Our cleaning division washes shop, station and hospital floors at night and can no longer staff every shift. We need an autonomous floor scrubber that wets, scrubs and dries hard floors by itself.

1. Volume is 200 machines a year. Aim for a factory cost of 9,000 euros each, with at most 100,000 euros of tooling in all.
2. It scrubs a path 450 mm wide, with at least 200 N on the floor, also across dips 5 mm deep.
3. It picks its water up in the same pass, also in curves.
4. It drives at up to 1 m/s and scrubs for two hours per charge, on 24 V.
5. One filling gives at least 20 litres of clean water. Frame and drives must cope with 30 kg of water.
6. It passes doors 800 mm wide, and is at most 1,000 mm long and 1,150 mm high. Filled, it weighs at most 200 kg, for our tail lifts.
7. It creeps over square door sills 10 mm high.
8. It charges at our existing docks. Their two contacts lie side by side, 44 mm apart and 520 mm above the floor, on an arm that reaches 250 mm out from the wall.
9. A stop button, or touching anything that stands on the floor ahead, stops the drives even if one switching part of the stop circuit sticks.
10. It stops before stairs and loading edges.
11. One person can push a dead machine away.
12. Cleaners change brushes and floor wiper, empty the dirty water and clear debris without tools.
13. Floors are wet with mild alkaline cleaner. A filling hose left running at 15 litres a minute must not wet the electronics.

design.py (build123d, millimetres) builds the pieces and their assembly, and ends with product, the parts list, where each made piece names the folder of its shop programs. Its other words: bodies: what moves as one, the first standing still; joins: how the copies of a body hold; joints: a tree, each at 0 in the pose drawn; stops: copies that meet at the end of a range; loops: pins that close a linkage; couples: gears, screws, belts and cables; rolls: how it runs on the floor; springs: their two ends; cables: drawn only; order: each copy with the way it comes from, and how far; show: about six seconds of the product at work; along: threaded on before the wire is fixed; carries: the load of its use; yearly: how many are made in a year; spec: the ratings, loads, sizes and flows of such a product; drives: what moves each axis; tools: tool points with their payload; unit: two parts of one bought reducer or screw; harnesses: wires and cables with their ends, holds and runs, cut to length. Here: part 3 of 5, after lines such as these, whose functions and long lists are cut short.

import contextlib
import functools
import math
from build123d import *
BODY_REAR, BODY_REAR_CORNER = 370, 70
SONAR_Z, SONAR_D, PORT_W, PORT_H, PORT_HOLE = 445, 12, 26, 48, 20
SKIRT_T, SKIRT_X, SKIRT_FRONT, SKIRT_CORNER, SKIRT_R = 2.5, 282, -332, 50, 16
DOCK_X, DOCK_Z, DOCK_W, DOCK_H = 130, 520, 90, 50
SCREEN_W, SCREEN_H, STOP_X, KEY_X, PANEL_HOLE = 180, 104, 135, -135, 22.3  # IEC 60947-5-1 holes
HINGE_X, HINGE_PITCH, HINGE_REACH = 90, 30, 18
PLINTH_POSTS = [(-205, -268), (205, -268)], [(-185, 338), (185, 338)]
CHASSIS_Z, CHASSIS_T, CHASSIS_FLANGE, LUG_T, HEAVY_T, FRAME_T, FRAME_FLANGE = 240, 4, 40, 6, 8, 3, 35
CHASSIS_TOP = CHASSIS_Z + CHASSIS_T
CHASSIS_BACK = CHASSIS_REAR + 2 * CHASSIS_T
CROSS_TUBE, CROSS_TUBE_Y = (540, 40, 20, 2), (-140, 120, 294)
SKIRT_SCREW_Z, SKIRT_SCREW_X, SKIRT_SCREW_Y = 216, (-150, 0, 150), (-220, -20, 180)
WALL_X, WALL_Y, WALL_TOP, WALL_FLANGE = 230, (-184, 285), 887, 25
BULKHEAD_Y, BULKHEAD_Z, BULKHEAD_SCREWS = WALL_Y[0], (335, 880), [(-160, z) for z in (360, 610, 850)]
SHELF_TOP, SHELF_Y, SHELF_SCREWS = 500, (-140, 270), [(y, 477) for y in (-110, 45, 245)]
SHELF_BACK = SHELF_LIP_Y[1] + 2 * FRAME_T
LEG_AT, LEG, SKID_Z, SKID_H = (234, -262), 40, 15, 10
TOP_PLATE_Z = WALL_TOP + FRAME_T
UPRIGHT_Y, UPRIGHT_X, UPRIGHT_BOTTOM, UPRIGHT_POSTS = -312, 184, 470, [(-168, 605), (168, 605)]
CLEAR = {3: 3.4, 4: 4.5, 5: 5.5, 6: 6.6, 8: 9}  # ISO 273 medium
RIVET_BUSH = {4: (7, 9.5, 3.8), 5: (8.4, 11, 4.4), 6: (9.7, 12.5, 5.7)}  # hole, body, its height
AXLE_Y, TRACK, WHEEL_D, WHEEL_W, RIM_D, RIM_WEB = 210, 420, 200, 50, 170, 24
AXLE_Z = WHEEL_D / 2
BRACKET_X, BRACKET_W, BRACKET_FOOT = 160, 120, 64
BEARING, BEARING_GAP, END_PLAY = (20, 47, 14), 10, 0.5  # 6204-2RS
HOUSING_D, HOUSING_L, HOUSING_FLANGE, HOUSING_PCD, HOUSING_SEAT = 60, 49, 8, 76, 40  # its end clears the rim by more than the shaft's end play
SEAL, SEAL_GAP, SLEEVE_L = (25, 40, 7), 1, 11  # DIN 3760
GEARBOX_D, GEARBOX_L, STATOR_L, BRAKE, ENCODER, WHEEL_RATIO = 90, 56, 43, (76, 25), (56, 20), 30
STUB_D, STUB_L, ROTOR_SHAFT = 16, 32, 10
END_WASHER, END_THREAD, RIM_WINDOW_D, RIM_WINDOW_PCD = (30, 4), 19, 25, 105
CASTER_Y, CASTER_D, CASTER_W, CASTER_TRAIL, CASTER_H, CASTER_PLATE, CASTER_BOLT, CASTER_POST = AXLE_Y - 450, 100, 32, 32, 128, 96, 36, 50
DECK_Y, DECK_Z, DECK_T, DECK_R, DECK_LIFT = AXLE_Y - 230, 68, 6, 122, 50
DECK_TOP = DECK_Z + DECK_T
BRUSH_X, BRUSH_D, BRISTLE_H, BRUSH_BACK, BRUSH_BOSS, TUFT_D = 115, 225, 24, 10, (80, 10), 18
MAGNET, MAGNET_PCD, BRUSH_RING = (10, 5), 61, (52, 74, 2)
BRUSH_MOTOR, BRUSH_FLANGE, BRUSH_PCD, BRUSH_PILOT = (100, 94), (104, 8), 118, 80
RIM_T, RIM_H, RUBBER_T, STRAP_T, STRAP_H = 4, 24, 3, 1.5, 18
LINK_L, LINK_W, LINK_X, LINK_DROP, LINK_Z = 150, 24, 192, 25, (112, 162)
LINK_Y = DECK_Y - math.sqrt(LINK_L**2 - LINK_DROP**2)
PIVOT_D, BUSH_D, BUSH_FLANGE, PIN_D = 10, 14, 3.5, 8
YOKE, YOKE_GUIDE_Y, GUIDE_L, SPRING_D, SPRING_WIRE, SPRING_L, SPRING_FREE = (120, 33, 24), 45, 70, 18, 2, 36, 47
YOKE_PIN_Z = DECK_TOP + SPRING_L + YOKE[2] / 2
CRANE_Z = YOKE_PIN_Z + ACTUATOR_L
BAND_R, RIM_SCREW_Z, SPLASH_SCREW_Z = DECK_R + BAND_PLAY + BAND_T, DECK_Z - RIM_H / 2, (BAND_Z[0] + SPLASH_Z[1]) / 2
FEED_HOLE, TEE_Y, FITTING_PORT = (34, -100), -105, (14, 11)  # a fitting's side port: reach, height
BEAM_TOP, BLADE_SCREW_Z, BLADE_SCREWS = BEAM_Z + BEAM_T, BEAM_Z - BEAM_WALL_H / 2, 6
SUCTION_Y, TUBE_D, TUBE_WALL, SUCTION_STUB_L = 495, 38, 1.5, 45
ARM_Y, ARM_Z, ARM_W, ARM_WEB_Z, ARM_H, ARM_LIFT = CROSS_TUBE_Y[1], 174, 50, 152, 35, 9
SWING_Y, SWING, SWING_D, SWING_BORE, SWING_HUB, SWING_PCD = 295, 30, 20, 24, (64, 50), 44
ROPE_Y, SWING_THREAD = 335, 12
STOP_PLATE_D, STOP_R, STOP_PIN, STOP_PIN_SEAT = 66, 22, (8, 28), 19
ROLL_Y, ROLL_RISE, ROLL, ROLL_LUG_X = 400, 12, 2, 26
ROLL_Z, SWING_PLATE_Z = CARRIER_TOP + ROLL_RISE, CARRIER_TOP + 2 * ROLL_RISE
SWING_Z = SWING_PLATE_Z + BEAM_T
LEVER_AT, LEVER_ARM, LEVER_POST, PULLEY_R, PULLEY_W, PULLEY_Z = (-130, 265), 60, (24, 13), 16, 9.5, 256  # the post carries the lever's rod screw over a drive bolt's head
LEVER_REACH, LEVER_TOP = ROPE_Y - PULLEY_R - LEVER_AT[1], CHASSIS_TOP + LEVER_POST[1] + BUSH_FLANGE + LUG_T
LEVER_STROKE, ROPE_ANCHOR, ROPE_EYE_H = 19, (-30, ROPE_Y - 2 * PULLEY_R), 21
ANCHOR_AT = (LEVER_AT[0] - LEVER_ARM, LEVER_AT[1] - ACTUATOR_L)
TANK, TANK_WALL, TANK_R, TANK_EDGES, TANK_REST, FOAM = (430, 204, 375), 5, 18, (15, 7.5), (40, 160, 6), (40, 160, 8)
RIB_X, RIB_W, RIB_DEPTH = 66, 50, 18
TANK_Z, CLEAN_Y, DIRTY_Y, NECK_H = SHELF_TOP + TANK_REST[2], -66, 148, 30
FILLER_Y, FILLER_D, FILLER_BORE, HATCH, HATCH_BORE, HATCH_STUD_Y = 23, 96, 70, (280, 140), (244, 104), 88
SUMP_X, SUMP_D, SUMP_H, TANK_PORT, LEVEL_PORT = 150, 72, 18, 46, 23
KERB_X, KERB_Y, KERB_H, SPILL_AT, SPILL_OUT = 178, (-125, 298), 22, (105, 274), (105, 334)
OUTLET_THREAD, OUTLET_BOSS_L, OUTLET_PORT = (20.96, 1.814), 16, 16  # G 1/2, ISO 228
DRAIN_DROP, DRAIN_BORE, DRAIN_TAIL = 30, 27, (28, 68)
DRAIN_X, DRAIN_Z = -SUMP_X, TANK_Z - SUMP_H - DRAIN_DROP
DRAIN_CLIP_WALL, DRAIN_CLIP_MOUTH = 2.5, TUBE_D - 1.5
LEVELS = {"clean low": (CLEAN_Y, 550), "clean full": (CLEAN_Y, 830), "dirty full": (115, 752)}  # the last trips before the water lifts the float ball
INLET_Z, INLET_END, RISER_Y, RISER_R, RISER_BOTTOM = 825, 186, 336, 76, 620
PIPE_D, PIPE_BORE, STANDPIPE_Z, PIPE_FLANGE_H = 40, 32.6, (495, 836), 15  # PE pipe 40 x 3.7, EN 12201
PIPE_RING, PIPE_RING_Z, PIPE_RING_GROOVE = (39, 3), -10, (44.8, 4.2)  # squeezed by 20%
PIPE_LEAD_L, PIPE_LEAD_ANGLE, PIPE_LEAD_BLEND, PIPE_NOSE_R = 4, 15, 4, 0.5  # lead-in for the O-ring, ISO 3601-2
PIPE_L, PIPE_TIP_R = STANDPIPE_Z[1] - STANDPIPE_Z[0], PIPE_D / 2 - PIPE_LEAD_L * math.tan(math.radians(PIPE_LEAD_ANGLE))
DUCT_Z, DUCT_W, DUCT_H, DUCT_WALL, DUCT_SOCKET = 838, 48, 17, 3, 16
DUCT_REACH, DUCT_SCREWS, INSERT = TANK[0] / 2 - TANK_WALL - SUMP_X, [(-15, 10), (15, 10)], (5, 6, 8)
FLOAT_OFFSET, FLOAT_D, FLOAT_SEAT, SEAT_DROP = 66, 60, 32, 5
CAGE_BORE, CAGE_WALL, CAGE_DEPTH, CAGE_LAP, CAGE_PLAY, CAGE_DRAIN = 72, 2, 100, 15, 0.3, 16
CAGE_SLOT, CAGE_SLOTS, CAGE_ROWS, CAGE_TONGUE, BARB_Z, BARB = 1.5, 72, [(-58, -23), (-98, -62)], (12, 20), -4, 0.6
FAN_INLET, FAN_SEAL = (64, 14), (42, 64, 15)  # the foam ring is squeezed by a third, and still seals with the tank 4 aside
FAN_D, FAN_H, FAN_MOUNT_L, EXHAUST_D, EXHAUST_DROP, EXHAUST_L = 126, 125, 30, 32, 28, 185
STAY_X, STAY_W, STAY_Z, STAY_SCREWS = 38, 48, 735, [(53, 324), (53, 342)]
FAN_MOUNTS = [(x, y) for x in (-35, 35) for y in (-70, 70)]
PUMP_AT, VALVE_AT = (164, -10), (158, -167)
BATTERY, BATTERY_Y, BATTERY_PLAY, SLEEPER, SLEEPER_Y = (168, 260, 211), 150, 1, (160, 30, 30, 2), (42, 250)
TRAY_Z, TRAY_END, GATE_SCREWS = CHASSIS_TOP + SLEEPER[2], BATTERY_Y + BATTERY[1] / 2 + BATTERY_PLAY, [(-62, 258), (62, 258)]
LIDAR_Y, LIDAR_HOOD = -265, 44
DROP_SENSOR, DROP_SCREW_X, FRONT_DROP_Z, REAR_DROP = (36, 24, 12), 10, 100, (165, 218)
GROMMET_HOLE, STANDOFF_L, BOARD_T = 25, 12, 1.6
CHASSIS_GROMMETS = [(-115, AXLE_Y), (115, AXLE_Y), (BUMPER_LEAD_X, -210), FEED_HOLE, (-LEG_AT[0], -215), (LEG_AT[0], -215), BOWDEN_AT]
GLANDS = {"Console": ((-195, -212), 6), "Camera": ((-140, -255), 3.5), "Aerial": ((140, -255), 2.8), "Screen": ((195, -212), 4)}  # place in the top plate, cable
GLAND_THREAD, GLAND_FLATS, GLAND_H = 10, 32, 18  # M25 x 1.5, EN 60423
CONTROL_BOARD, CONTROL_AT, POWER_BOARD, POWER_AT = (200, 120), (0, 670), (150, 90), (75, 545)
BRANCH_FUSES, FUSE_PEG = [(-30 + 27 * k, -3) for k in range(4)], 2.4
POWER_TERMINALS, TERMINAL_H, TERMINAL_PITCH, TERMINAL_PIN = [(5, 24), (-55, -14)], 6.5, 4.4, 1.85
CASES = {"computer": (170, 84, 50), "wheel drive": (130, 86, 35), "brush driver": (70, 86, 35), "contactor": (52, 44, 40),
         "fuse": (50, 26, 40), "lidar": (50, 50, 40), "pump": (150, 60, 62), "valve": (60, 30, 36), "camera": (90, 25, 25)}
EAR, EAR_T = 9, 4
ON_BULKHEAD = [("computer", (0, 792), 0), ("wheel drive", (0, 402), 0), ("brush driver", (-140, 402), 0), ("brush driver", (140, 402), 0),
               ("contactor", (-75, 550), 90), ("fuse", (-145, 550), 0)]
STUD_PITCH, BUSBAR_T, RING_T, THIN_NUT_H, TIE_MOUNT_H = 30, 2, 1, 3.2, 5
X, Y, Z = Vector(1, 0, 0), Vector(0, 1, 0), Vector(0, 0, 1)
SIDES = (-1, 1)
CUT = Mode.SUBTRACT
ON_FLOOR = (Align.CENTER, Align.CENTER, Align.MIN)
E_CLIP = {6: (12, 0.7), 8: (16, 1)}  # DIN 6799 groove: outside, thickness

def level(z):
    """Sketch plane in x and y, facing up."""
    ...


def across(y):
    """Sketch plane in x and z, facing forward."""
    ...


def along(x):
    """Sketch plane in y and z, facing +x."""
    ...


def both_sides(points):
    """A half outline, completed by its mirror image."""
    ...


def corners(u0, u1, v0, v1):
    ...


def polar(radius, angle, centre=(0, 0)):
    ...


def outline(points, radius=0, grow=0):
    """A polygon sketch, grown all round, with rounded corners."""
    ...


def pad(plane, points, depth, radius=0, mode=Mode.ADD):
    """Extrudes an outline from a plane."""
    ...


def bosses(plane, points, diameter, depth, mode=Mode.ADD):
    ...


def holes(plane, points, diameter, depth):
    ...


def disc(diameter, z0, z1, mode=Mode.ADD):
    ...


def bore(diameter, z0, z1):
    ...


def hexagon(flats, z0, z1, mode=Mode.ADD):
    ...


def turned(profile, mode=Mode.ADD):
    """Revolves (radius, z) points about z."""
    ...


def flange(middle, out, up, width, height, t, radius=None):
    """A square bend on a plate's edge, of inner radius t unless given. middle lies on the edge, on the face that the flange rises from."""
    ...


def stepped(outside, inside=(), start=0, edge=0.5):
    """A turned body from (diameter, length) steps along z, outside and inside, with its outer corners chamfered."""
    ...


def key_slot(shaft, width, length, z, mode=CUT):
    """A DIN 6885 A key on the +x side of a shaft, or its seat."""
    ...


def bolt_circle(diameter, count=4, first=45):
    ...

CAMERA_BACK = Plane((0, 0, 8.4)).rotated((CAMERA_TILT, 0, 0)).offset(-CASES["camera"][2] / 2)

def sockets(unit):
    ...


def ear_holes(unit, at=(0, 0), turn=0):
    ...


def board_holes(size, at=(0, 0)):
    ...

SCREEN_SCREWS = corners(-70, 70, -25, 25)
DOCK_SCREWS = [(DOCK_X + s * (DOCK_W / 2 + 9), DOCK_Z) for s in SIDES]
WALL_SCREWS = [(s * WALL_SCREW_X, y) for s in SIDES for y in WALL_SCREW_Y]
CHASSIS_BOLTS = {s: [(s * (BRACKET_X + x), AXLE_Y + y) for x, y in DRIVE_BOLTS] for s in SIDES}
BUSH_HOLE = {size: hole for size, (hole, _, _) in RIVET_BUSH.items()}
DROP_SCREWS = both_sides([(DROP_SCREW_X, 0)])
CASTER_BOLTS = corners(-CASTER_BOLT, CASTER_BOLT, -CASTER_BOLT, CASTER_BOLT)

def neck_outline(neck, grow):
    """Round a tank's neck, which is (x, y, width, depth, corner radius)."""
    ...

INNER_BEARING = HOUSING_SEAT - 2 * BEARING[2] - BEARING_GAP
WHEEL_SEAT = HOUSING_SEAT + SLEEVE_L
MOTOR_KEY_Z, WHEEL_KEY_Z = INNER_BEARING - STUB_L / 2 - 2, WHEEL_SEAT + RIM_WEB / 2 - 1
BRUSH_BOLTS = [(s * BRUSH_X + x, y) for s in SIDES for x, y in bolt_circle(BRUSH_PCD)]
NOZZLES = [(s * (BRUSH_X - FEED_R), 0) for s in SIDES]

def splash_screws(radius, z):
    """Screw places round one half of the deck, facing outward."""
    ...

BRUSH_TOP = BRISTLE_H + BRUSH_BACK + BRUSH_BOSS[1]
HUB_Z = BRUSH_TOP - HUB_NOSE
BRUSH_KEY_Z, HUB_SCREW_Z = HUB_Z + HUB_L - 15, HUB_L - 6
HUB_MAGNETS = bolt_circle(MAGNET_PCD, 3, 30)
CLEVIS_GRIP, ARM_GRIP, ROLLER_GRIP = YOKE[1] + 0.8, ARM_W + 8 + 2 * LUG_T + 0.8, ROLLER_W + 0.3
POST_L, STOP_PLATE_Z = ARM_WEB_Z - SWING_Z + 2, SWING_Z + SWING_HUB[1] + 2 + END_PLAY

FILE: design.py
# ---------------------------------------------------------------- Water and air

def tank_form(inset, neck, sump_x):
    """A tank's mould cavity or its inside. It empties through its one sump."""
    w, d, h = TANK
    with BuildPart(mode=Mode.PRIVATE) as form:
        rib = [(-RIB_W / 2, 0), (-RIB_W / 4, RIB_DEPTH), (RIB_W / 4, RIB_DEPTH), (RIB_W / 2, 0)]  # ribs carry the walls against 12 kPa of suction
        front = [(RIB_X + x, y - d / 2) for x, y in rib] + [(w / 2, -d / 2)]
        with BuildSketch(level(inset)):
            add(outline(both_sides(front + [(x, -y) for x, y in reversed(front)]), TANK_R))
            if inset:
                offset(amount=-inset)
        extrude(amount=h - 2 * inset, dir=Z)
        for end, radius in zip((0, -1), TANK_EDGES):
            fillet(form.faces().sort_by(Axis.Z)[end].edges(), radius - inset)
        extrude(level(h - inset) * neck_outline(neck, -inset), amount=NECK_H)
        bosses(level(inset), [(sump_x, 0)], SUMP_D - 2 * inset, -SUMP_H)
        flats = form.faces().filter_by(Plane.XY).group_by(Axis.Z)
        fillet([e for face in flats[1] + flats[2] for wire in face.inner_wires() for e in wire.edges()], 6 + inset)
        flats = form.faces().filter_by(Plane.XY).group_by(Axis.Z)
        fillet([e for face in flats[0] + flats[3] for e in face.edges()], 8 - inset)
    return form.part


CLEAN_NECK, DIRTY_NECK = (0, FILLER_Y, FILLER_D, FILLER_D, 0), (0, 0, *HATCH, 30)
OUTLET, DRAIN = (Plane((x, 0, -SUMP_H), z_dir=-Z) for x in (SUMP_X, DRAIN_X))


def level_port(name, tank_y):
    return Plane((TANK[0] / 2, LEVELS[name][0] - tank_y, LEVELS[name][1] - TANK_Z), z_dir=X), LEVEL_PORT


CLEAN_PORTS = [(OUTLET, OUTLET_PORT), level_port("clean low", CLEAN_Y), level_port("clean full", CLEAN_Y), (Plane((0, FILLER_Y, TANK[2] + NECK_H)), FILLER_BORE)]
DUCT_FIXINGS = [Plane((TANK[0] / 2, y, DUCT_Z + z - TANK_Z), z_dir=X) for y, z in DUCT_SCREWS]
DIRTY_PORTS = [(Plane((SUMP_X, 0, 0), z_dir=-Z), PIPE_D + 1), (Plane((0, TANK[1] / 2, INLET_Z - TANK_Z), z_dir=Y), TANK_PORT), (DRAIN, DRAIN_BORE), level_port("dirty full", DIRTY_Y),
               *[(plane, CLEAR[5]) for plane in DUCT_FIXINGS]]


def hatch_opening():
    return outline(corners(-HATCH_BORE[0] / 2, HATCH_BORE[0] / 2, -HATCH_BORE[1] / 2, HATCH_BORE[1] / 2), 12)


def make_clean_tank():
    with BuildPart() as tank:
        add(tank_form(0, CLEAN_NECK, SUMP_X))
        add(tank_form(TANK_WALL, CLEAN_NECK, SUMP_X), mode=CUT)
        for plane, diameter in CLEAN_PORTS:
            holes(plane, [(0, 0)], diameter, -TANK_WALL - 1)
    return tank.part


def make_recovery_tank():
    with BuildPart() as tank:
        add(tank_form(0, DIRTY_NECK, DRAIN_X))
        add(tank_form(TANK_WALL, DIRTY_NECK, DRAIN_X), mode=CUT)
        for plane, diameter in DIRTY_PORTS:
            holes(plane, [(0, 0)], diameter, -TANK_WALL - 1)
        extrude(level(TANK[2] + NECK_H) * hatch_opening(), amount=-TANK_WALL - 1, mode=CUT)
    return tank.part


def make_outlet_boss():
    with BuildPart() as boss:
        stepped([(32, OUTLET_BOSS_L - 4), (48, 4)], [(OUTLET_THREAD[0], OUTLET_BOSS_L)], -OUTLET_BOSS_L)
    return boss.part


def make_drain_elbow():
    """Its flange is welded under the sump, so that nothing stands above the sump's floor."""
    corner = [(0, 0, 0), (0, 0, -DRAIN_DROP), (0, DRAIN_TAIL[0], -DRAIN_DROP)]
    with BuildPart() as elbow:
        stepped([(54, 4)], [(DRAIN_BORE, 4)], -4, 0)
        bent_tube(corner, 22, (TUBE_D - DRAIN_BORE) / 2)
        bosses(across(DRAIN_TAIL[1]), [(0, -DRAIN_DROP)], 32.6, DRAIN_TAIL[1] - DRAIN_TAIL[0])
        bosses(across(DRAIN_TAIL[1] - 3), [(0, -DRAIN_DROP)], 34, 4)  # bead
        holes(across(DRAIN_TAIL[1]), [(0, -DRAIN_DROP)], DRAIN_BORE, DRAIN_TAIL[1] - DRAIN_TAIL[0])
    return elbow.part


def make_hose_clip():
    with BuildPart() as clip:
        disc(TUBE_D + 1.2, -6, 6)
        pad(level(-6), corners(-10, 10, TUBE_D / 2, TUBE_D / 2 + 10), 12, 2)
        bosses(along(-10), [(TUBE_D / 2 + 5.5, 0)], 7, -7)
        bore(TUBE_D - 0.6, -6, 6)
    return clip.part


def make_soft_pad(size):
    with BuildPart() as soft:
        Box(*size, align=ON_FLOOR)
    return soft.part


GASKET_T, GASKET_SET, HATCH_T = 6, 4, 8


def make_hatch_gasket():
    with BuildPart() as gasket:
        with BuildSketch():
            RectangleRounded(HATCH[0] - 10, HATCH[1] - 10, 25)
            add(hatch_opening(), mode=CUT)
        extrude(amount=-GASKET_T)
    return gasket.part


def make_tank_hatch():
    x, y = HATCH[0] / 2, HATCH[1] / 2
    with BuildPart() as hatch:
        pad(level(0), both_sides([(20, -HATCH_STUD_Y - 16), (x, -y), (x, y), (20, HATCH_STUD_Y + 16)]), HATCH_T, 20)
        holes(level(0), [(0, s * HATCH_STUD_Y) for s in SIDES], CLEAR[8], HATCH_T)
    return hatch.part


def make_filler_cap():
    with BuildPart() as cap:
        stepped([(FILLER_BORE + 1.6, 12), (FILLER_D - 6, 6)], start=-12, edge=1.5)
        bore(FILLER_BORE - 8, -12, 0)
        pad(level(6), corners(-30, 30, -5, 5), 16, 4)
        holes(level(0), [(0, 20)], 2, 6)  # vent
    return cap.part


def bent_tube(points, radius, wall):
    with BuildLine(mode=Mode.PRIVATE) as path:
        FilletPolyline(*points, radius=radius)
    with BuildSketch(Plane(points[0], z_dir=Vector(points[1]) - Vector(points[0])), mode=Mode.PRIVATE) as section:
        Circle(TUBE_D / 2)
        Circle(TUBE_D / 2 - wall, mode=CUT)
    sweep(section.sketch, path.wire())


def make_suction_riser():
    with BuildPart() as riser:
        bent_tube([(0, RISER_Y, RISER_BOTTOM), (0, RISER_Y, INLET_Z), (0, INLET_END, INLET_Z)], RISER_R, TUBE_WALL)
    return riser.part


def make_riser_stay():
    low, high = STAY_Z + 2 * FRAME_T, WALL_TOP - 2 * FRAME_T
    with BuildPart() as stay:
        pad(along(STAY_X), corners(RISER_Y - STAY_W / 2, RISER_Y + STAY_W / 2, low, high), -FRAME_T)
        flange((STAY_X - FRAME_T, RISER_Y, low), -Z, -X, STAY_W, STAY_X + 22, FRAME_T)
        flange((STAY_X, RISER_Y, high), Z, X, STAY_W, WALL_FLANGE, FRAME_T)
        holes(level(STAY_Z), [(0, RISER_Y)], TUBE_D + 0.3, FRAME_T)
        holes(level(WALL_TOP), STAY_SCREWS, BUSH_HOLE[5], -FRAME_T)
    return stay.part


def make_exhaust_hose():
    """Leads the damp air out of the rear skin; its outer end has a grille."""
    with BuildPart() as hose:
        disc(EXHAUST_D + 1.6, -EXHAUST_L, 0)
        bore(EXHAUST_D - 3, -EXHAUST_L, 0)
        for y in (-7, 0, 7):
            pad(level(0), corners(-14.8, 14.8, y - 0.5, y + 0.5), -5)
    return hose.part


DRAIN_Y, DRAIN_TOP = BODY_REAR + 52, 860


def make_drain_hose():
    with BuildPart() as hose:
        bent_tube([(0, DIRTY_Y + DRAIN_TAIL[0], DRAIN_Z), (0, DRAIN_Y, DRAIN_Z), (0, DRAIN_Y, DRAIN_TOP)], 48, 3)
        bosses(level(DRAIN_TOP), [(0, DRAIN_Y)], TUBE_D + 8, 22)
    return hose.part


def make_drain_clip():
    """The jaws keep their full wall to their round ends, which lead the hose in and out."""
    reach, jaw_r = DRAIN_Y - BODY_REAR, (TUBE_D + DRAIN_CLIP_WALL) / 2
    past_centre = math.degrees(math.acos((DRAIN_CLIP_MOUTH + DRAIN_CLIP_WALL) / 2 / jaw_r))
    with BuildPart() as clip:
        with BuildSketch():
            add(outline(corners(-13, 13, 0, reach - 10)))
            add(outline(corners(-10, 10, 3, reach - 26), 2), mode=CUT)
            with Locations((0, reach)):
                Circle(TUBE_D / 2 + DRAIN_CLIP_WALL)
                Circle(TUBE_D / 2, mode=CUT)
                Polygon((0, 0), polar(TUBE_D, past_centre), (0, TUBE_D), polar(TUBE_D, 180 - past_centre), align=None, mode=CUT)
                with Locations(*both_sides([polar(jaw_r, past_centre)])):
                    Circle(DRAIN_CLIP_WALL / 2)
        extrude(amount=10, both=True)
        holes(across(0), [(0, 0)], CLEAR[4], -3)
        holes(across(4), [(0, 0)], 10, -reach)
    return clip.part


def make_standpipe():
    """Its tapered top enters the O-ring before it squeezes it; both edges of the taper are rounded."""
    shoulder = PIPE_L - PIPE_LEAD_L
    with BuildPart() as pipe:
        with BuildSketch(Plane.XZ) as wall:
            Polygon((PIPE_BORE / 2, 0), (PIPE_D / 2, 0), (PIPE_D / 2, shoulder), (PIPE_TIP_R, PIPE_L), (PIPE_BORE / 2, PIPE_L), align=None)
            fillet(wall.vertices().sort_by_distance((PIPE_D / 2, shoulder))[0], PIPE_LEAD_BLEND)
            fillet(wall.vertices().sort_by_distance((PIPE_TIP_R, PIPE_L))[0], PIPE_NOSE_R)
        revolve(axis=Axis.Z)
    return pipe.part


def make_standpipe_flange():
    """The pipe is fused into its socket and its top face to the tank's floor, so no seal lies under water. Its underside rests on the fan's foam ring."""
    socket_depth = TANK_Z - STANDPIPE_Z[0]
    with BuildPart() as foot:
        stepped([(SUMP_D, PIPE_FLANGE_H)], [(PIPE_BORE, PIPE_FLANGE_H - socket_depth), (PIPE_D, socket_depth)], -PIPE_FLANGE_H)
    return foot.part


def barb_section(tip, z):
    """A bead or its groove, with flanks of 45 degrees that lead in and out."""
    return [(tip, z + 0.3), (tip, z - 0.3), (tip + 1.5, z - 1.8), (tip + 1.5, z + 1.8)]


def make_float_housing():
    """Turns the standpipe's mouth downward into a seat for the float ball. Its arm is screwed to the tank's wall above the water, and stays the pipe."""
    seat, spigot, top = [(-FLOAT_OFFSET, 0)], CAGE_BORE - 2 * CAGE_PLAY, DUCT_H + DUCT_WALL
    with BuildPart() as housing:
        with BuildPart(mode=Mode.PRIVATE) as collar:
            stepped([(spigot, CAGE_LAP), (CAGE_BORE + 2 * CAGE_WALL, DUCT_WALL)], [(spigot - 2 * DUCT_WALL, CAGE_LAP), (FLOAT_SEAT - 4, DUCT_WALL)], -CAGE_LAP - DUCT_WALL, 1)
            turned(barb_section(spigot / 2 - BARB - 0.1, BARB_Z - DUCT_WALL), CUT)
        with Locations(*seat):
            add(collar.part)
        bosses(level(-DUCT_WALL), seat, FLOAT_SEAT + 2 * DUCT_WALL, -SEAT_DROP)
        disc(PIPE_RING_GROOVE[0] + 2 * DUCT_WALL, -DUCT_SOCKET, -DUCT_WALL)
        pad(level(0), corners(0, DUCT_REACH, -6, 6), top)
        pad(along(DUCT_REACH), corners(-24, 24, 0, top), -13, 4)
        for width, z0, z1, mode in ((DUCT_W + 2 * DUCT_WALL, -DUCT_WALL, top, Mode.ADD), (DUCT_W, 0, DUCT_H, CUT)):
            with BuildSketch(level(z0)):
                with Locations((-FLOAT_OFFSET / 2, 0)):
                    SlotCenterToCenter(FLOAT_OFFSET, width)
            extrude(amount=z1 - z0, mode=mode)
        bore(PIPE_D + 0.6, -DUCT_SOCKET, 0)
        turned([(0, -DUCT_SOCKET), (PIPE_D / 2 + 1.5, -DUCT_SOCKET), (PIPE_D / 2, 1.5 - DUCT_SOCKET), (0, 1.5 - DUCT_SOCKET)], CUT)
        bore(PIPE_RING_GROOVE[0], PIPE_RING_Z - PIPE_RING_GROOVE[1] / 2, PIPE_RING_Z + PIPE_RING_GROOVE[1] / 2)
        holes(level(0), seat, FLOAT_SEAT, -DUCT_WALL - SEAT_DROP)
        holes(along(DUCT_REACH), DUCT_SCREWS, INSERT[1], -INSERT[2] - 2)
    return housing.part


def make_float_cage():
    """A screen of 1.5 slots, 6 clear of the ball all round. Four tongues snap it on; with the basket out it is pulled down and lifted through the hatch."""
    (width, length), outside = CAGE_TONGUE, CAGE_BORE + 2 * CAGE_WALL
    with BuildPart() as cage:
        turned(barb_section(CAGE_BORE / 2 - CAGE_PLAY - BARB, BARB_Z))
        with BuildSketch():
            Rectangle(outside, width)
            Rectangle(width, outside)
        extrude(amount=-length, mode=Mode.INTERSECT)
        stepped([(outside, CAGE_DEPTH + CAGE_WALL)], [(CAGE_DRAIN, CAGE_WALL), (CAGE_BORE, CAGE_DEPTH)], -CAGE_DEPTH - CAGE_WALL, 0)
        with BuildSketch():
            with PolarLocations(CAGE_BORE / 2, 4), GridLocations(0, width + CAGE_SLOT, 1, 2):
                Rectangle(4 * CAGE_WALL, CAGE_SLOT)
        extrude(amount=-length, mode=CUT)
        for z0, z1 in CAGE_ROWS:
            with BuildSketch(level(z0)):
                with PolarLocations(CAGE_BORE / 2, CAGE_SLOTS):
                    Rectangle(4 * CAGE_WALL, CAGE_SLOT)
            extrude(amount=z1 - z0, mode=CUT)
    return cage.part


def make_float_ball():
    with BuildPart() as ball:
        Sphere(FLOAT_D / 2)
    return ball.part

SADDLE_X, SADDLE_H, SADDLE_T, SADDLE_PLAY, BASKET_X, BASKET_Z, BASKET_DEPTH = (34, 28), 26, 4, 0.6, (-75, 40), (-68, 30), 74


def saddle_outline(grow, bottom=-SADDLE_H, top=SADDLE_H):
    return both_sides([(SADDLE_X[0] + grow, bottom), (SADDLE_X[1] + grow, top)])


def make_basket_saddle():
    """A tapered plate on the end of the suction riser, which is its origin."""
    with BuildPart() as saddle:
        pad(across(0), saddle_outline(0), -SADDLE_T, 3)
        bosses(across(0), [(0, 0)], TUBE_D + 6, -20)
        holes(across(0), [(0, 0)], TUBE_D + 0.4, -20)
    return saddle.part


def make_debris_basket():
    """Its open pocket drops over the saddle, and it lifts straight out by its handle."""
    (left, right), (low, high), back = BASKET_X, BASKET_Z, across(-SADDLE_PLAY)
    with BuildPart() as basket:
        pad(level(low), corners(left, right, -BASKET_DEPTH, -SADDLE_PLAY), high - low, 3)
        pad(level(low + 2), corners(left + 2, right - 2, 2 - BASKET_DEPTH, -SADDLE_PLAY - 2), high - low, 1, CUT)
        pad(back, saddle_outline(3, top=high), -SADDLE_T - 2 * SADDLE_PLAY - 3)
        pad(back, saddle_outline(SADDLE_PLAY), -SADDLE_T - 2 * SADDLE_PLAY, mode=CUT)
        pad(back, corners(-TUBE_D / 2 - 4, TUBE_D / 2 + 4, -SADDLE_H, TUBE_D / 2 + 4), -12, mode=CUT)
        holes(back, [(0, 0)], TUBE_D, 2)
        pad(across(-30), corners(left, right, high - 10, high + 40), 6, 5)
        pad(across(-30), corners(left + 6, right - 6, high - 20, high + 32), 6, 5, CUT)
        with BuildSketch(back):
            with Locations(((left + right) / 2, low + 20)), GridLocations(9, 0, 11, 1):
                Rectangle(5, 36)
        extrude(amount=BASKET_DEPTH, mode=CUT)
    return basket.part


def make_vacuum_fan():
    with BuildPart() as fan:
        stepped([(86, FAN_H - 60), (FAN_D, 60), FAN_INLET], start=-FAN_H, edge=0)
        pad(level(0), corners(-45, 45, -80, 80), -4, 9)
        holes(level(0), FAN_MOUNTS, CLEAR[6], -4)
        bore(TUBE_D - 4, -45, FAN_INLET[1])
        holes(across(0), [(0, -EXHAUST_DROP)], EXHAUST_D, -FAN_D)
        pad(across(-30), corners(-22, 22, -112, -88), 18, 3)
        sockets("vacuum fan")
    return fan.part


def make_fan_seal():
    inside, outside, height = FAN_SEAL
    with BuildPart() as seal:
        disc(outside, 0, height)
        bore(inside, 0, height)
    return seal.part


def make_outlet_valve():
    with BuildPart() as valve:
        stepped([(14, 12), (50, 40), (30, 28), (OUTLET_THREAD[0], 14)], start=-80)
        pad(level(-24), corners(0, 42, -5, 5), 8, 3)
        bore(7, -80, 14)
    return valve.part


def make_level_switch():
    with BuildPart() as switch:
        stepped([(17, 65), (30, 4), (12, 5)], start=-63)
        sockets("level switch")
    return switch.part


# ---------------------------------------------------------------- Electrics

def cased(unit):
    """A unit's case on z = 0, with a mounting ear at each end."""
    length, width, height = CASES[unit]
    pad(level(0), corners(-length / 2, length / 2, -width / 2, width / 2), height, 4)
    pad(level(0), corners(-length / 2 - EAR - 6, length / 2 + EAR + 6, -10, 10), EAR_T, 3)
    holes(level(0), ear_holes(unit), CLEAR[4], EAR_T)


def make_finned_unit(unit):
    length, width, height = CASES[unit]
    with BuildPart() as case:
        cased(unit)
        with BuildSketch(level(height)):
            with Locations((0, -width / 5)), GridLocations(10, 0, length // 10 - 1, 1):
                Rectangle(5, width / 2)
        extrude(amount=-4, mode=CUT)
        sockets(unit)
    return case.part


def make_stud_unit(unit, turn):
    with BuildPart() as case:
        cased(unit)
        bosses(level(CASES[unit][2]), bolt_circle(STUD_PITCH, 2, turn), 6, 13)
    return case.part


BUSBAR_SPAN = ON_BULKHEAD[4][1][0] - ON_BULKHEAD[5][1][0] - STUD_PITCH


def make_busbar():
    with BuildPart() as bar:
        with BuildSketch():
            SlotCenterToCenter(BUSBAR_SPAN, 18)
            with GridLocations(BUSBAR_SPAN, 0, 2, 1):
                Circle(CLEAR[6] / 2, mode=CUT)
        extrude(amount=BUSBAR_T)
    return bar.part


def make_lidar():
    with BuildPart() as lidar:
        cased("lidar")
        stepped([(LIDAR_HOOD, 38)], start=CASES["lidar"][2], edge=1)
        sockets("lidar")
    return lidar.part


PUMP_PORTS = [(CLEAN_Y - PUMP_AT[1], s * (PUMP_AT[0] - SUMP_X)) for s in SIDES]


def make_pump():
    with BuildPart() as pump:
        cased("pump")
        pad(level(8), corners(-25, 80, -40, 40), 60, mode=CUT)
        bosses(along(-25), [(0, 33)], 52, 98)
        bosses(level(CASES["pump"][2]), PUMP_PORTS, 14, 8)
        sockets("pump")
    return pump.part


def make_solenoid_valve():
    with BuildPart() as valve:
        cased("valve")
        bosses(level(CASES["valve"][2]), [(-20, 0), (20, 0)], 14, 8)
        disc(22, CASES["valve"][2], 56)
    return valve.part


CAMERA_EAR_Z = 14


def make_depth_camera():
    """It is tilted down between its ears."""
    length, width, height = CASES["camera"]
    with BuildPart() as camera:
        pad(CAMERA_BACK, corners(-length / 2, length / 2, -width / 2, width / 2), height, 4)
        for s in SIDES:
            pad(level(CAMERA_EAR_Z), corners(s * (length / 2 - 5), s * (length / 2 + EAR + 6), -8, 8), EAR_T, 3)
        holes(level(CAMERA_EAR_Z), ear_holes("camera"), CLEAR[4], EAR_T)
        holes(CAMERA_BACK.offset(height), [(x, 0) for x in (-27, -9, 9, 27)], 10, -1)
        sockets("depth camera")
    return camera.part


def make_drop_sensor():
    """It looks along -y, and its socket faces the other way."""
    width, height, depth = DROP_SENSOR
    with BuildPart() as sensor:
        pad(level(0), corners(-width / 2, width / 2, -height / 2, height / 2), depth, 2)
        holes(level(0), DROP_SCREWS, CLEAR[4], depth)
        holes(across(-height / 2), both_sides([(5, 8)]), 6, -1)
        sockets("drop sensor")
    return sensor.part


def make_battery():
    with BuildPart() as pack:
        Box(*BATTERY, align=ON_FLOOR)
        fillet(pack.edges(), 4)
        rear = BATTERY[1] / 2
        pad(level(182), corners(-60, 60, rear - 10, rear + 30), 12, 8)  # pull handle
        pad(level(182), corners(-52, 52, rear, rear + 24), 12, 4, CUT)
        bosses(across(rear), [(-35, 139)], 36, -10)  # main switch, behind the rear skin's hose slot
        pad(across(rear + 10), corners(-39, -31, 122, 156), -16, 3)
        sockets("battery")
    return pack.part


def circuit_board(size):
    pad(level(0), corners(-size[0] / 2, size[0] / 2, -size[1] / 2, size[1] / 2), BOARD_T)
    holes(level(0), board_holes(size), 3.2, BOARD_T)


def make_control_board():
    with BuildPart() as board:
        circuit_board(CONTROL_BOARD)
    return board.part


def make_power_board():
    with BuildPart() as board:
        circuit_board(POWER_BOARD)
        holes(level(0), BRANCH_FUSES, FUSE_PEG, BOARD_T)
        with Locations(*POWER_TERMINALS), GridLocations(TERMINAL_PITCH, TERMINAL_PITCH, 3, 3):
            Hole(TERMINAL_PIN / 2)
    return board.part


def make_power_terminal():  # without its nine solder pins
    with BuildPart() as terminal:
        Box(10, 10, TERMINAL_H, align=ON_FLOOR)
        bore(5, 0.5, TERMINAL_H)
    return terminal.part


def make_corner_sonar():
    with BuildPart() as sonar:
        with BuildSketch():
            SlotOverall(PORT_H, PORT_W)
        extrude(amount=2)
        holes(level(2), [(s * (PORT_H - PORT_W) / 2, 0) for s in SIDES], 16, -1)
        disc(PORT_HOLE - 0.2, -16, 0)
        sockets("corner sonar")
    return sonar.part


def make_front_sonar():
    with BuildPart() as sonar:
        stepped([(SONAR_D - 0.2, 12), (SONAR_D + 2, 1)], start=-12, edge=0.3)
        sockets("front sonar")
    return sonar.part


def make_panel_device(head, depth):
    """A device on an M22 stem; head is its (diameter, length) steps above the panel."""
    with BuildPart() as device:
        stepped([(22, depth), *head], start=-depth, edge=1.5)
    return device.part


def make_top_camera():
    with BuildPart() as camera:
        stepped([(22, 14), (46, 8), (42, 34)], start=-14, edge=0)
        fillet(camera.edges().filter_by(GeomType.CIRCLE).sort_by(Axis.Z)[-1], 8)
        holes(across(-19), [(0, 25)], 18, 4)
    return camera.part


def make_aerial():
    with BuildPart() as aerial:
        pad(level(0), corners(-46, 46, -21, 21), 16, 8)
        chamfer(aerial.edges().group_by(Axis.Z)[-1], 3)
        disc(22, -12, 0)
    return aerial.part


def make_screen():
    with BuildPart() as screen:
        pad(level(0), corners(-SCREEN_W / 2, SCREEN_W / 2, -SCREEN_H / 2, SCREEN_H / 2), 12, 8)
        pad(level(12), corners(-77, 77, -43, 43), -0.5, mode=CUT)
        holes(level(0), SCREEN_SCREWS, 4, 8)
        disc(20, -8, 0)
        sockets("screen")
    return screen.part


DOCK_DEPTH, DOCK_CONTACTS = (-12, 8), [(-22, 0), (22, 0)]


def make_dock_block():
    with BuildPart() as block:
        pad(level(DOCK_DEPTH[0]), corners(-DOCK_W / 2, DOCK_W / 2, -DOCK_H / 2, DOCK_H / 2), DOCK_DEPTH[1] - DOCK_DEPTH[0], 4)
        pad(level(0), corners(-DOCK_W / 2 - 17, DOCK_W / 2 + 17, -DOCK_H / 2 - 4, DOCK_H / 2 + 4), EAR_T, 6)
        pad(level(DOCK_DEPTH[1]), corners(-2, 2, -DOCK_H / 2, DOCK_H / 2), 3)  # rib between the poles
        holes(level(0), [(x - DOCK_X, 0) for x, _ in DOCK_SCREWS], CLEAR[5], EAR_T)
        holes(level(DOCK_DEPTH[0]), DOCK_CONTACTS, 6.4, 30)
    return block.part


CONTACT_SHANK, CONTACT_THREAD = 32, 16


def make_charging_contact():
    with BuildPart() as contact:
        stepped([(6, CONTACT_SHANK), (24, 4)], start=-CONTACT_SHANK, edge=0.7)
    return contact.part


# ---------------------------------------------------------------- Standard parts

NUT_M8 = (8, 13, 6.8)  # ISO 4032: thread, flats, height
CAP_HEAD = {5: (8.5, 4), 6: (10, 5), 8: (13, 6)}  # ISO 4762: head, key
BUTTON_HEAD = {3: (5.7, 1.65, 2), 4: (7.6, 2.2, 2.5), 5: (9.5, 2.75, 3), 6: (10.5, 3.3, 4)}  # ISO 7380: head, height, key


def make_cap_screw(size, length):
    head, key = CAP_HEAD[size]
    with BuildPart() as screw:
        stepped([(size, length), (head, size)], start=-length, edge=0.3)
        hexagon(key, size / 2, size, CUT)
    return screw.part


def make_button_screw(size, length):
    head, height, key = BUTTON_HEAD[size]
    with BuildPart() as screw:
        with BuildSketch(Plane.XZ):
            with BuildLine():
                Polyline((0.4 * size, height), (0, height), (0, -length), (size / 2, -length), (size / 2, 0), (head / 2, 0), (head / 2, 0.15 * height))
                RadiusArc((0.4 * size, height), (head / 2, 0.15 * height), 0.7 * head)
            make_face()
        revolve(axis=Axis.Z)
        hexagon(key, height / 3, height, CUT)
    return screw.part


SHOULDER_SCREW = {8: (6, 11, 13, 5.5), 10: (8, 13, 16, 7)}  # ISO 7379: thread, its length, head, its height


def make_shoulder_screw(diameter, length):
    size, thread, head, height = SHOULDER_SCREW[diameter]
    with BuildPart() as screw:
        stepped([(size, thread), (diameter - 0.02, length), (head, height)], start=-thread, edge=0)
        hexagon(diameter / 2, length + height / 2, length + height, CUT)
    return screw.part


def make_nut(size, flats, height, collar=0):
    with BuildPart() as nut:
        hexagon(flats, 0, height)
        if collar:
            disc(flats - 0.6, height, height + collar)
        bore(size, 0, height + collar)
    return nut.part


def make_rod(size, length):
    with BuildPart() as rod:
        disc(size, -length, 0)
    return rod.part


def make_ring(inside, outside, height):
    with BuildPart() as ring:
        disc(outside, 0, height)
        bore(inside, 0, height)
    return ring.part


def make_o_ring(inside, cord):
    with BuildPart() as ring:
        Torus((inside + cord) / 2, cord / 2)
    return ring.part


def make_insert(size, outside, length):
    with BuildPart() as insert:
        stepped([(outside, length)], [(size, length)], -length, 0)
    return insert.part


def make_e_clip(size):
    outside, thickness = E_CLIP[size]
    with BuildPart() as clip:
        with BuildSketch():
            Circle(outside / 2)
            Circle(size / 2, mode=CUT)
            Rectangle(outside, 0.85 * size, align=(Align.MIN, Align.CENTER), mode=CUT)
        extrude(amount=thickness)
    return clip.part


def make_key(shaft, width, length):
    with BuildPart() as key:
        key_slot(shaft, width, length, 0, Mode.ADD)
    return key.part


def make_hex_spacer(length):
    with BuildPart() as spacer:
        hexagon(10, 0, length)
        disc(5, -8, 0)
        bore(5, length - 14, length)
    return spacer.part


def make_fan_mount():
    with BuildPart() as mount:
        stepped([(20, FAN_MOUNT_L)], start=-FAN_MOUNT_L)
        bore(6, -8, 0)
        bore(6, -FAN_MOUNT_L, 8 - FAN_MOUNT_L)
    return mount.part


def make_rivet_bush(size, wall):  # without the rim that is riveted into the sheet
    hole, body, height = RIVET_BUSH[size]
    with BuildPart() as bush:
        stepped([(body, height), (hole, wall)], [(size, height + wall)], -height - wall, 0)
    return bush.part


def make_clinch_stud(size, length):  # the head is pressed flush into the sheet
    with BuildPart() as stud:
        stepped([(size + 2, 0.6), (size, length)], start=-0.6, edge=0)
    return stud.part


def make_eye_bolt():
    with BuildPart() as bolt:
        stepped([(6, 13), (16, 8)], start=-13)
        with Locations(Plane((0, 0, 18), z_dir=Y)):
            Torus(9.5, 2.5)
    return bolt.part


def make_star_knob():
    with BuildPart() as knob:
        stepped([(16, 12), (34, 12)], edge=2)
        holes(level(12), bolt_circle(40, 5), 13, 12)
        bore(8, 0, 16)
    return knob.part


def make_thumb_screw():
    with BuildPart() as screw:
        stepped([(4, 10), (8, 6), (16, 3.5)], start=-10, edge=0.4)
    return screw.part


def make_grommet(inside, hole, wall):
    with BuildPart() as grommet:
        stepped([(hole + 2.5, 2), (hole, wall), (hole + 7, 2)], [(inside, wall + 4)], -wall - 2, 0)
    return grommet.part


def make_cable_gland(name):  # its halves and rubber insert are one piece
    with BuildPart() as gland:
        stepped([(GROMMET_HOLE, GLAND_THREAD), (GLAND_FLATS - 4, GLAND_H)], start=-GLAND_THREAD, edge=1)
        hexagon(GLAND_FLATS, 0, 6)
        bore(GLANDS[name][1] - 0.1, -GLAND_THREAD, GLAND_H)
    return gland.part


def make_hinge(way):
    """One leaf of a friction hinge about x: way is 1 for the base with its stops, -1 for the lid's leaf."""
    with BuildPart() as leaf:
        pad(level(-5), corners(-22, 22, way * 5, way * 26), 4, 2)
        for x0, x1 in ((-22, -10.2), (10.2, 22)) if way > 0 else ((-10, 10),):
            bosses(along(x0), [(0, 0)], 9, x1 - x0)
            pad(along(x0), corners(0, way * 8, -4.4, -1), x1 - x0)
            if way > 0:
                pad(along(x0), corners(-1, 3, 0, 9), x1 - x0)
        bosses(along(-15), [(0, 0)], 4 if way > 0 else 3.98, 30, Mode.ADD if way > 0 else CUT)
        holes(level(-5), [(s * HINGE_PITCH / 2, way * HINGE_REACH) for s in SIDES], CLEAR[4], 4)
    return leaf.part


def make_tie_mount():
    with BuildPart() as mount:
        Box(19, 19, 2, align=ON_FLOOR)
        Box(10, 8, TIE_MOUNT_H, align=ON_FLOOR)
        pad(across(5), corners(-2.6, 2.6, 2, 3.6), 10, mode=CUT)
    return mount.part


def make_rivet_nut():  # without its countersunk head and the bulge behind the wall
    with BuildPart() as nut:
        stepped([(6, 9)], [(4, 9)], -9, 0)
    return nut.part


# ---------------------------------------------------------------- Assembly, in the order of the line

PLACES, BODIES, JOINS, BENCHES = {}, {"frame": []}, [], [[]]


def at(x, y, z, up=Z, right=None):
    return Location(Plane((x, y, z), x_dir=right or (X if abs(Vector(up).X) < 0.1 else Z), z_dir=up))


def on(plane, points, lift=0, flip=False):
    return [Location(plane) * Pos(u, v, lift) * Rot(180 * flip, 0, 0) for u, v in points]


def place(name, places, body="frame"):
    """Records copies of a piece, and gives their names."""
    known = PLACES.setdefault(name, [])
    places = [places] if isinstance(places, Location) else places
    names = [f"{name}-{len(known) + k + 1}" for k in range(len(places))]
    known += places
    BODIES.setdefault(body, []).extend(names)
    return names


def put(names, way, travel):
    moves = {"path": [tuple(move) for move in way]} if isinstance(way, list) else {"from": [round(v, 4) for v in way], "travel": travel}
    BENCHES[-1].append({"put": names, **(moves if BENCHES[-1] else {})})


def fit(name, places=Location(), body="frame", way=1, travel=40, **joins):
    """Fits copies of a piece. way: where they come from (1 or -1 along their own z, a direction, or a path). Other keywords name joins."""
    names, steps = place(name, places, body), {}
    for copy, spot in zip(names, PLACES[name][-len(names):]):
        come = Plane(spot).z_dir * way if isinstance(way, int) else way
        steps.setdefault(str(come), (come, []))[1].append(copy)
        JOINS.extend([copy, other, kind] for kind, other in joins.items())
    for come, copies_ in steps.values():
        put(copies_, come, travel)
    return names[-1]


@contextlib.contextmanager
def bench(name, way, travel=60):
    """What is fitted inside is built aside first, and goes in as one."""
    BENCHES.append([])
    yield
    steps = BENCHES.pop()
    BENCHES[-1].append({"group": name, "steps": steps})
    put([f"@{name}"], way, travel)


def copies(name, piece):
    return [spot * piece for spot in PLACES[name]]


HANDS = {"left": 1, "right": -1}
DECK_PLANE, FLOOR_PLATE, BULKHEAD, TOP_PLATE = Plane((0, DECK_Y, DECK_TOP)), level(CHASSIS_TOP), across(BULKHEAD_Y), level(TOP_PLATE_Z)
REAR = Plane((0, BODY_REAR, 0), x_dir=X, z_dir=-Y)

# Cable tie mounts: name: (the piece that carries it, place, the face's normal, the cable's way)
TIES = {
    **{f"{hand} wheel {k}": ("Chassis-1", (s * x, y, CHASSIS_TOP), Z, -Y) for hand, s in HANDS.items() for k, x, y in (("a", 112, 70), ("b", 72, -70))},
    **{name: ("Bulkhead-1", (x, BULKHEAD_Y, z), -Y, Z) for name, x, z in (("bumper a", -210, 360), ("bumper b", -210, 600), ("auxiliary b", -130, 598),
                                                                        ("lidar a", 210, 380), ("lidar b", 210, 640), ("bus", 170, 530), ("roof a", -195, 810), ("wet board", -25, 550))},
    **{name: ("Bulkhead-1", (x, BULKHEAD_Y, z), -Y, X) for name, x, z in (("left board", 165, 698), ("right board", -165, 690), ("roof board", -150, 725), ("screen plug", 170, 814))},
    **{name: ("Shelf-1", (x, y, SHELF_TOP - FRAME_T), -Z, way) for name, x, y, way in (("main", -95, -120, Y), ("auxiliary a", -195, -120, Y), ("wet end", -25, -120, Y),
                                                                                    ("auxiliary plug", -140, -16, X), ("wet left", 75, 10, X), ("wet right", -130, 14, X), ("fan", 202, -10, Y))},
    **{f"{hand} side {k}": (f"{hand.capitalize()} wall-1", (s * WALL_X, y, 690), X * s, Y) for hand, s in HANDS.items() for k, y in (("a", -145), ("b", 40))},
    **{name: ("Top plate-1", (x, y, TOP_PLATE_Z), Z, way) for name, x, y, way in (("roof b", -195, -100, Y), ("roof c", -195, 170, Y), ("roof d", -20, 314, X),
                                                                               ("screen a", 195, -100, Y), ("screen b", 195, 170, Y))},
    **{name: ("Sensor upright-1", (x, UPRIGHT_Y + FRAME_T, 495), Y, way) for name, x, way in (("front", 0, Z), ("front left", 125, X), ("front right", -125, X))},
    **{f"{hand} guard": ("Bulkhead-1", (s * 165, BULKHEAD_Y, 662), -Y, X) for hand, s in HANDS.items()},
    **{f"{hand} guard {k}": (f"{hand.capitalize()} wall-1", (s * WALL_X, y, z), X * s, way) for hand, s in HANDS.items()
       for k, y, z, way in (("a", -160, 660, Y), ("b", 40, 660, Y), ("c", 267, 590, Z), ("d", 267, 430, Z), ("e", -138, 560, Z), ("f", -138, 400, Z), ("g", -170, 270, Y))},
    **{f"camera {k}": ("Left wall-1", (WALL_X, y, z), X, Y) for k, y, z in (("a", -145, 792), ("b", 40, 792), ("c", 267, 720))},
    "spill": ("Shelf-1", (SPILL_AT[0], SHELF_BACK, DOCK_Z), Y, Z),
}


def tie_mounts(host):
    fit("Tie mount", [at(*spot, up, way) for piece, spot, up, way in TIES.values() if piece == host], travel=10, glue=host)


def rivet_bushes(host, size, places, wall=FRAME_T):
    """Threads for thin sheet; places lie on the face that the screws come from."""
    fit(f"Rivet bush M{size}x{wall}", places, way=-1, travel=12, crimp=host)


def jam_nuts(screws, wall, body="frame"):
    """Locks shoulder screws from behind the plate that they are screwed into."""
    fit("Nut M8", [screw * Pos(0, 0, -wall) * Rot(180, 0, 0) for screw in screws], body, travel=10)


def drop_sensors(places):
    fit("Drop sensor", places, travel=15)
    fit("Button screw M4x16", [screw for spot in places for screw in on(Plane(spot), DROP_SCREWS, DROP_SENSOR[2])], travel=20)


# Screws that clamp metal and have no lock nut or jam nut are set with medium threadlocker, which is not listed as a join
# Screws that pass a plastic piece go in dry, with a nylon patch to DIN 267-28; thumb screws and the knobs that the user undoes take no lock

# Welded chassis
chassis = fit("Chassis")
fit("Cross tube", [Pos(0, y, CHASSIS_Z - CROSS_TUBE[2] / 2) for y in CROSS_TUBE_Y], way=-Z, weld=chassis)
fit("Caster post", Pos(0, CASTER_Y, CASTER_H + HEAVY_T), way=-Z, weld=chassis)
fit("Caster gusset", [at(s * (CASTER_POST + CHASSIS_T) / 2, CASTER_Y, CHASSIS_Z) for s in SIDES], way=-Z, weld=chassis)
fit("Caster foot", Pos(0, CASTER_Y, CASTER_H), way=-Z, weld="Caster post-1")
JOINS.extend([f"Caster gusset-{k}", "Caster post-1", "weld"] for k in (1, 2))
fit("Corner leg", on(level(SKID_Z + SKID_H), both_sides([LEG_AT])), way=-Z, weld=chassis)
fit("Centring fork", way=Y, weld=chassis)
fit("Link hanger", [Pos(s * (LINK_X - LUG_T / 2), LINK_Y, CHASSIS_Z) for s in SIDES], way=-Z, weld=chassis)
fit("Arm hanger", [Pos(s * (ARM_W / 2 + 4 + LUG_T / 2), ARM_Y, CHASSIS_Z - CROSS_TUBE[2]) for s in SIDES], way=-Z, weld="Cross tube-2")
fit("Actuator crane", [Pos(s * (YOKE[1] - LUG_T) / 2, DECK_Y, CHASSIS_TOP) for s in SIDES], weld=chassis)
fit("Pulley lug", Pos(-PULLEY_R, ROPE_Y - PIVOT_D / 2, CHASSIS_TOP), weld=chassis)
fit("Rope lug", Pos(*ROPE_ANCHOR, CHASSIS_TOP), weld=chassis)
fit("Lever post", Pos(*LEVER_AT, CHASSIS_TOP), weld=chassis)
fit("Anchor post", Pos(*ANCHOR_AT, CHASSIS_TOP), weld=chassis)
fit("Tray sleeper", [Pos(0, y, CHASSIS_TOP + SLEEPER[2] / 2) for y in SLEEPER_Y], weld=chassis)
with bench("tray", Z):
    tray = fit("Battery tray", Pos(0, BATTERY_Y, TRAY_Z))
    rivet_bushes(tray, 5, on(across(TRAY_END), GATE_SCREWS, flip=True))
JOINS.extend([tray, f"Tray sleeper-{k}", "weld"] for k in (1, 2))
skirt_screws = [at(s * SKIRT_X, y, SKIRT_SCREW_Z, X * s) for s in SIDES for y in SKIRT_SCREW_Y] + on(across(SKIRT_FRONT), [(x, SKIRT_SCREW_Z) for x in SKIRT_SCREW_X])
rivet_bushes(chassis, 5, [screw * Pos(0, 0, -SKIRT_T) for screw in skirt_screws] + on(FLOOR_PLATE, PLINTH_POSTS[0] + PLINTH_POSTS[1]), CHASSIS_T)
rivet_bushes(chassis, 6, on(FLOOR_PLATE, WALL_SCREWS), CHASSIS_T)
fit("Chassis grommet", on(FLOOR_PLATE, CHASSIS_GROMMETS), travel=12, snap=chassis)
fit("Hose grommet", on(FLOOR_PLATE, [SPILL_OUT]), travel=12, snap=chassis)
tie_mounts(chassis)
for k, spot in enumerate(PLACES["Corner leg"], 1):
    fit("Skid", spot, way=-Z, press=f"Corner leg-{k}")
drop_sensors([at(x, y - LEG / 2, FRONT_DROP_Z, -Y) for x, y in both_sides([LEG_AT])] + [at(x, CHASSIS_BACK, z, Y, -X) for x, z in both_sides([REAR_DROP])])

# Squeegee arm with its swing post and carrier
with bench("squeegee arm", -Z):
    arm = fit("Squeegee arm", Pos(0, ARM_Y, ARM_WEB_Z), "squeegee arm")
    post = fit("Swing post", Pos(0, SWING_Y, SWING_Z - 2), "squeegee arm", -Z, weld=arm)
    fit("Stop plate", Pos(0, SWING_Y, STOP_PLATE_Z), "squeegee arm", -Z, 80, weld=post)
    fit("Link bush", [at(s * (ARM_W / 2 + BUSH_FLANGE), ARM_Y, ARM_Z, X * -s) for s in SIDES], "squeegee arm", -1, press=arm)
    fit("Eye bolt", Pos(0, ROPE_Y, ARM_WEB_Z + FRAME_T), "squeegee arm")
    fit("Lock nut M6", at(0, ROPE_Y, ARM_WEB_Z, -Z), "squeegee arm", travel=12)
    with bench("swing", -Z, 70):
        hub = fit("Swing hub", Pos(0, SWING_Y, SWING_Z), "swing")
        fit("Swing bush", [at(0, SWING_Y, SWING_Z), at(0, SWING_Y, SWING_Z + SWING_HUB[1], -Z)], "swing", -1, press=hub)
        fit("Stop pin", Pos(0, SWING_Y + STOP_R, SWING_Z + SWING_HUB[1] - STOP_PIN_SEAT + STOP_PIN[1]), "swing", glue=hub)  # retaining compound
        with bench("swing plate", -Z, 70):
            plate = fit("Swing plate", Pos(0, SWING_Y, SWING_PLATE_Z), "swing")
            fit("Roll cheek", [Pos(0, ROLL_Y + s * (ARM_W / 2 + 4 + LUG_T / 2), ROLL_Z) for s in SIDES], "swing", -Z, weld=plate)
            fit("Centring finger", body="swing", weld=plate)
        fit("Cap screw M5x12", on(Plane((0, SWING_Y, SWING_PLATE_Z)), bolt_circle(SWING_PCD), flip=True), "swing")
    fit("End washer", at(0, SWING_Y, SWING_Z - 2, -Z), "squeegee arm")
    fit("Cap screw M8x20", at(0, SWING_Y, SWING_Z - 2 - END_WASHER[1], -Z), "squeegee arm")
arm_pin = at(0.4 - ARM_GRIP / 2, ARM_Y, ARM_Z, X, Y)
fit("Arm pin", arm_pin, way=-1, travel=80)
fit("E-clip 8", arm_pin * Pos(0, 0, ARM_GRIP), way=-Y, travel=16, snap="Arm pin-1")
with bench("carrier", -Z, 30):
    carrier = fit("Squeegee carrier", Pos(0, ROLL_Y, BEAM_TOP), "squeegee")
    fit("Roll lug", [Pos(0, ROLL_Y + s * (ARM_W - LUG_T) / 2, ROLL_Z) for s in SIDES], "squeegee", weld=carrier)
    for k, s in enumerate(SIDES, 1):
        fit("Link bush", at(0, ROLL_Y + s * (ARM_W / 2 + BUSH_FLANGE), ROLL_Z, Y * -s), "squeegee", -1, 12, press=f"Roll lug-{k}")
roll_pin = at(0, ROLL_Y - 0.4 + ARM_GRIP / 2, ROLL_Z, -Y, X)
fit("Arm pin", roll_pin, "swing", -1, 80)
fit("E-clip 8", roll_pin * Pos(0, 0, ARM_GRIP), "swing", -X, 16, snap="Arm pin-2")

# Wheel drives
for hand, s in HANDS.items():
    axle, wheel = at(s * BRACKET_X, AXLE_Y, AXLE_Z, X * s), f"{hand} wheel"
    gearbox = axle * Pos(0, 0, -HEAVY_T)
    motor = gearbox * Pos(0, 0, -GEARBOX_L)
    with bench(f"{hand} drive", -Z):
        housing = fit("Bearing housing", axle)
        with bench(f"{hand} shaft", X * -s, 90):
            shaft = fit("Wheel shaft", axle, wheel)
            for z, side in ((INNER_BEARING, -s), (HOUSING_SEAT - BEARING[2], s)):
                rings = place("Bearing inner ring", axle * Pos(0, 0, z), wheel) + place("Bearing outer ring", axle * Pos(0, 0, z))
                put(rings, X * side, 55)
                JOINS.append([rings[0], shaft, "press"])
            fit("Key 5x20", axle * Pos(0, 0, MOTOR_KEY_Z), wheel, Z, 10)
        fit("Shaft seal", axle * Pos(0, 0, HOUSING_SEAT + SEAL_GAP), press=housing)
        fit("Seal sleeve", axle * Pos(0, 0, HOUSING_SEAT), wheel)
        fit("Drive bracket", axle, way=-1, travel=60)
        put(place("Wheel gearbox", gearbox) + place("Planet carrier", gearbox, wheel) + place("Wheel stator", motor) + place("Wheel rotor", motor, f"{hand} rotor")
            + place("Wheel brake", motor * Pos(0, 0, -STATOR_L) * Rot(0, 0, -90 * s)) + place("Wheel encoder", motor * Pos(0, 0, -STATOR_L - BRAKE[1])), X * -s, 45)
        fit("Cap screw M6x25", on(Plane(axle), bolt_circle(HOUSING_PCD), HOUSING_FLANGE))
        fit("Key 6x18", axle * Pos(0, 0, WHEEL_KEY_Z), wheel, Z, 10)
        with bench(wheel, X * s):
            rim = fit("Wheel rim", axle * Pos(0, 0, WHEEL_SEAT), wheel)
            fit("Tyre", axle * Pos(0, 0, WHEEL_SEAT), wheel, travel=60, glue=rim)
        fit("End washer", axle * Pos(0, 0, WHEEL_SEAT + RIM_WEB), wheel)
        fit("Cap screw M8x20", axle * Pos(0, 0, WHEEL_SEAT + RIM_WEB + END_WASHER[1]), wheel)
    fit("Cap screw M8x12", on(FLOOR_PLATE, CHASSIS_BOLTS[s]))

caster = Pos(0, CASTER_Y, CASTER_H)
put(place("Caster plate", caster) + place("Caster fork", caster, "caster fork") + place("Caster wheel", at(0, CASTER_Y + CASTER_TRAIL, CASTER_D / 2, X), "caster wheel"), -Z, 40)
fit("Cap screw M8x12", on(Plane(caster), CASTER_BOLTS, -4, True))


def clevis(z, body):
    spot = at(-YOKE[1] / 2, DECK_Y, z, X, Y)
    pin = fit("Clevis pin", spot, body, [X * -39, Y * -110, X * -40, Y * -150])
    fit("E-clip 6", spot * Pos(0, 0, CLEVIS_GRIP), body, -Y, 14, snap=pin)


# Brush deck and its lift
eye = Pos(0, DECK_Y, CRANE_Z)
put(place("Actuator case", eye, "deck actuator case") + place("Actuator rod", eye, "deck actuator rod"), -Z, 140)
clevis(CRANE_Z, "frame")
deck_origin, yoke = Pos(0, DECK_Y, DECK_Z), Pos(0, DECK_Y, DECK_TOP + SPRING_L)
guides = on(DECK_PLANE, [(0, s * YOKE_GUIDE_Y) for s in SIDES])
with bench("deck", -Z, 120):
    deck = fit("Deck plate", deck_origin, "deck")
    halves = {s: Pos(0, DECK_Y, 0) * Rot(0, 0, 90 - 90 * s) for s in SIDES}
    fit("Deck rim", list(halves.values()), "deck", -Z, weld=deck)
    fit("Deck lug", on(DECK_PLANE, [(s * (LINK_X - LUG_T / 2), 0) for s in SIDES]), "deck", weld=deck)
    for hand, s in HANDS.items():
        brush, guard, spindle = f"{hand} brush", f"{hand} splash guard", Pos(s * BRUSH_X, DECK_Y, 0)
        with bench(guard, X * s, 245):
            fit("Splash band", halves[s], guard)
            fit("Splash skirt", halves[s], guard, X * s, 245)
            fit("Splash strap", halves[s], guard, X * s, 245)
            fit("Button screw M4x8", [halves[s] * Location(p) for p in splash_screws(BAND_R + RUBBER_T + STRAP_T, SPLASH_SCREW_Z)], guard)
        fit("Guard screw", [halves[s] * Location(p) for p in splash_screws(DECK_R, RIM_SCREW_Z)], "deck")
        with bench(brush, Z, 110):
            put(place("Brush motor", spindle * Pos(0, 0, DECK_TOP), "deck") + place("Brush shaft", spindle * Pos(0, 0, DECK_TOP), brush), Z, 0)
            fit("Key 5x20", spindle * Pos(0, 0, BRUSH_KEY_Z), brush, X, 10)
            hub = fit("Brush hub", spindle * Pos(0, 0, HUB_Z), brush, -Z, 50)
            fit("Magnet", on(Plane(spindle), HUB_MAGNETS, BRUSH_TOP + MAGNET[1]), brush, -Z, glue=hub)
            fit("Set screw", spindle * at(0, -STUB_D / 2 - 10, HUB_Z + HUB_SCREW_Z, -Y), brush, travel=15)
    fit("Cap screw M6x14", on(DECK_PLANE, BRUSH_BOLTS, BRUSH_FLANGE[1]), "deck", travel=20)
    fit("Nozzle", on(DECK_PLANE, NOZZLES), "deck", travel=15)
    fit("Hose tee", Pos(0, TEE_Y, DECK_TOP), "deck")
    fit("Deck spring", guides, "deck")
    fit("Lift yoke", yoke, "yoke")
    fit("Guide screw", guides, "deck", travel=90)
    jam_nuts(guides, DECK_T, "deck")
LINKS = {f"{hand} {row} link": (s, z) for hand, s in HANDS.items() for row, z in zip(("lower", "upper"), LINK_Z)}
for body, (s, z) in LINKS.items():
    ends = [at(s * LINK_X, LINK_Y, z + LINK_DROP, X * s), at(s * LINK_X, DECK_Y, z, X * s)]
    with bench(body, X * s, 30):
        link = fit("Deck link", at(s * (LINK_X + BUSH_FLANGE + 0.1), (LINK_Y + DECK_Y) / 2, z + LINK_DROP / 2, X * s, ends[1].position - ends[0].position), body)
        fit("Link bush", [end * Pos(0, 0, 0.1) for end in ends], body, -1, press=link)
    for pivot, carrier in zip(ends, ("frame", "deck")):
        fit("Pivot screw", pivot, carrier, travel=30)
        jam_nuts([pivot], LUG_T, carrier)
clevis(YOKE_PIN_Z, "yoke")

# Squeegee lift: the actuator turns a flat lever, whose pulley draws the rope over a second pulley
lever_plane = Plane((*LEVER_AT, LEVER_TOP))
lever_pivot = Pos(*LEVER_AT, CHASSIS_TOP + LEVER_POST[1])
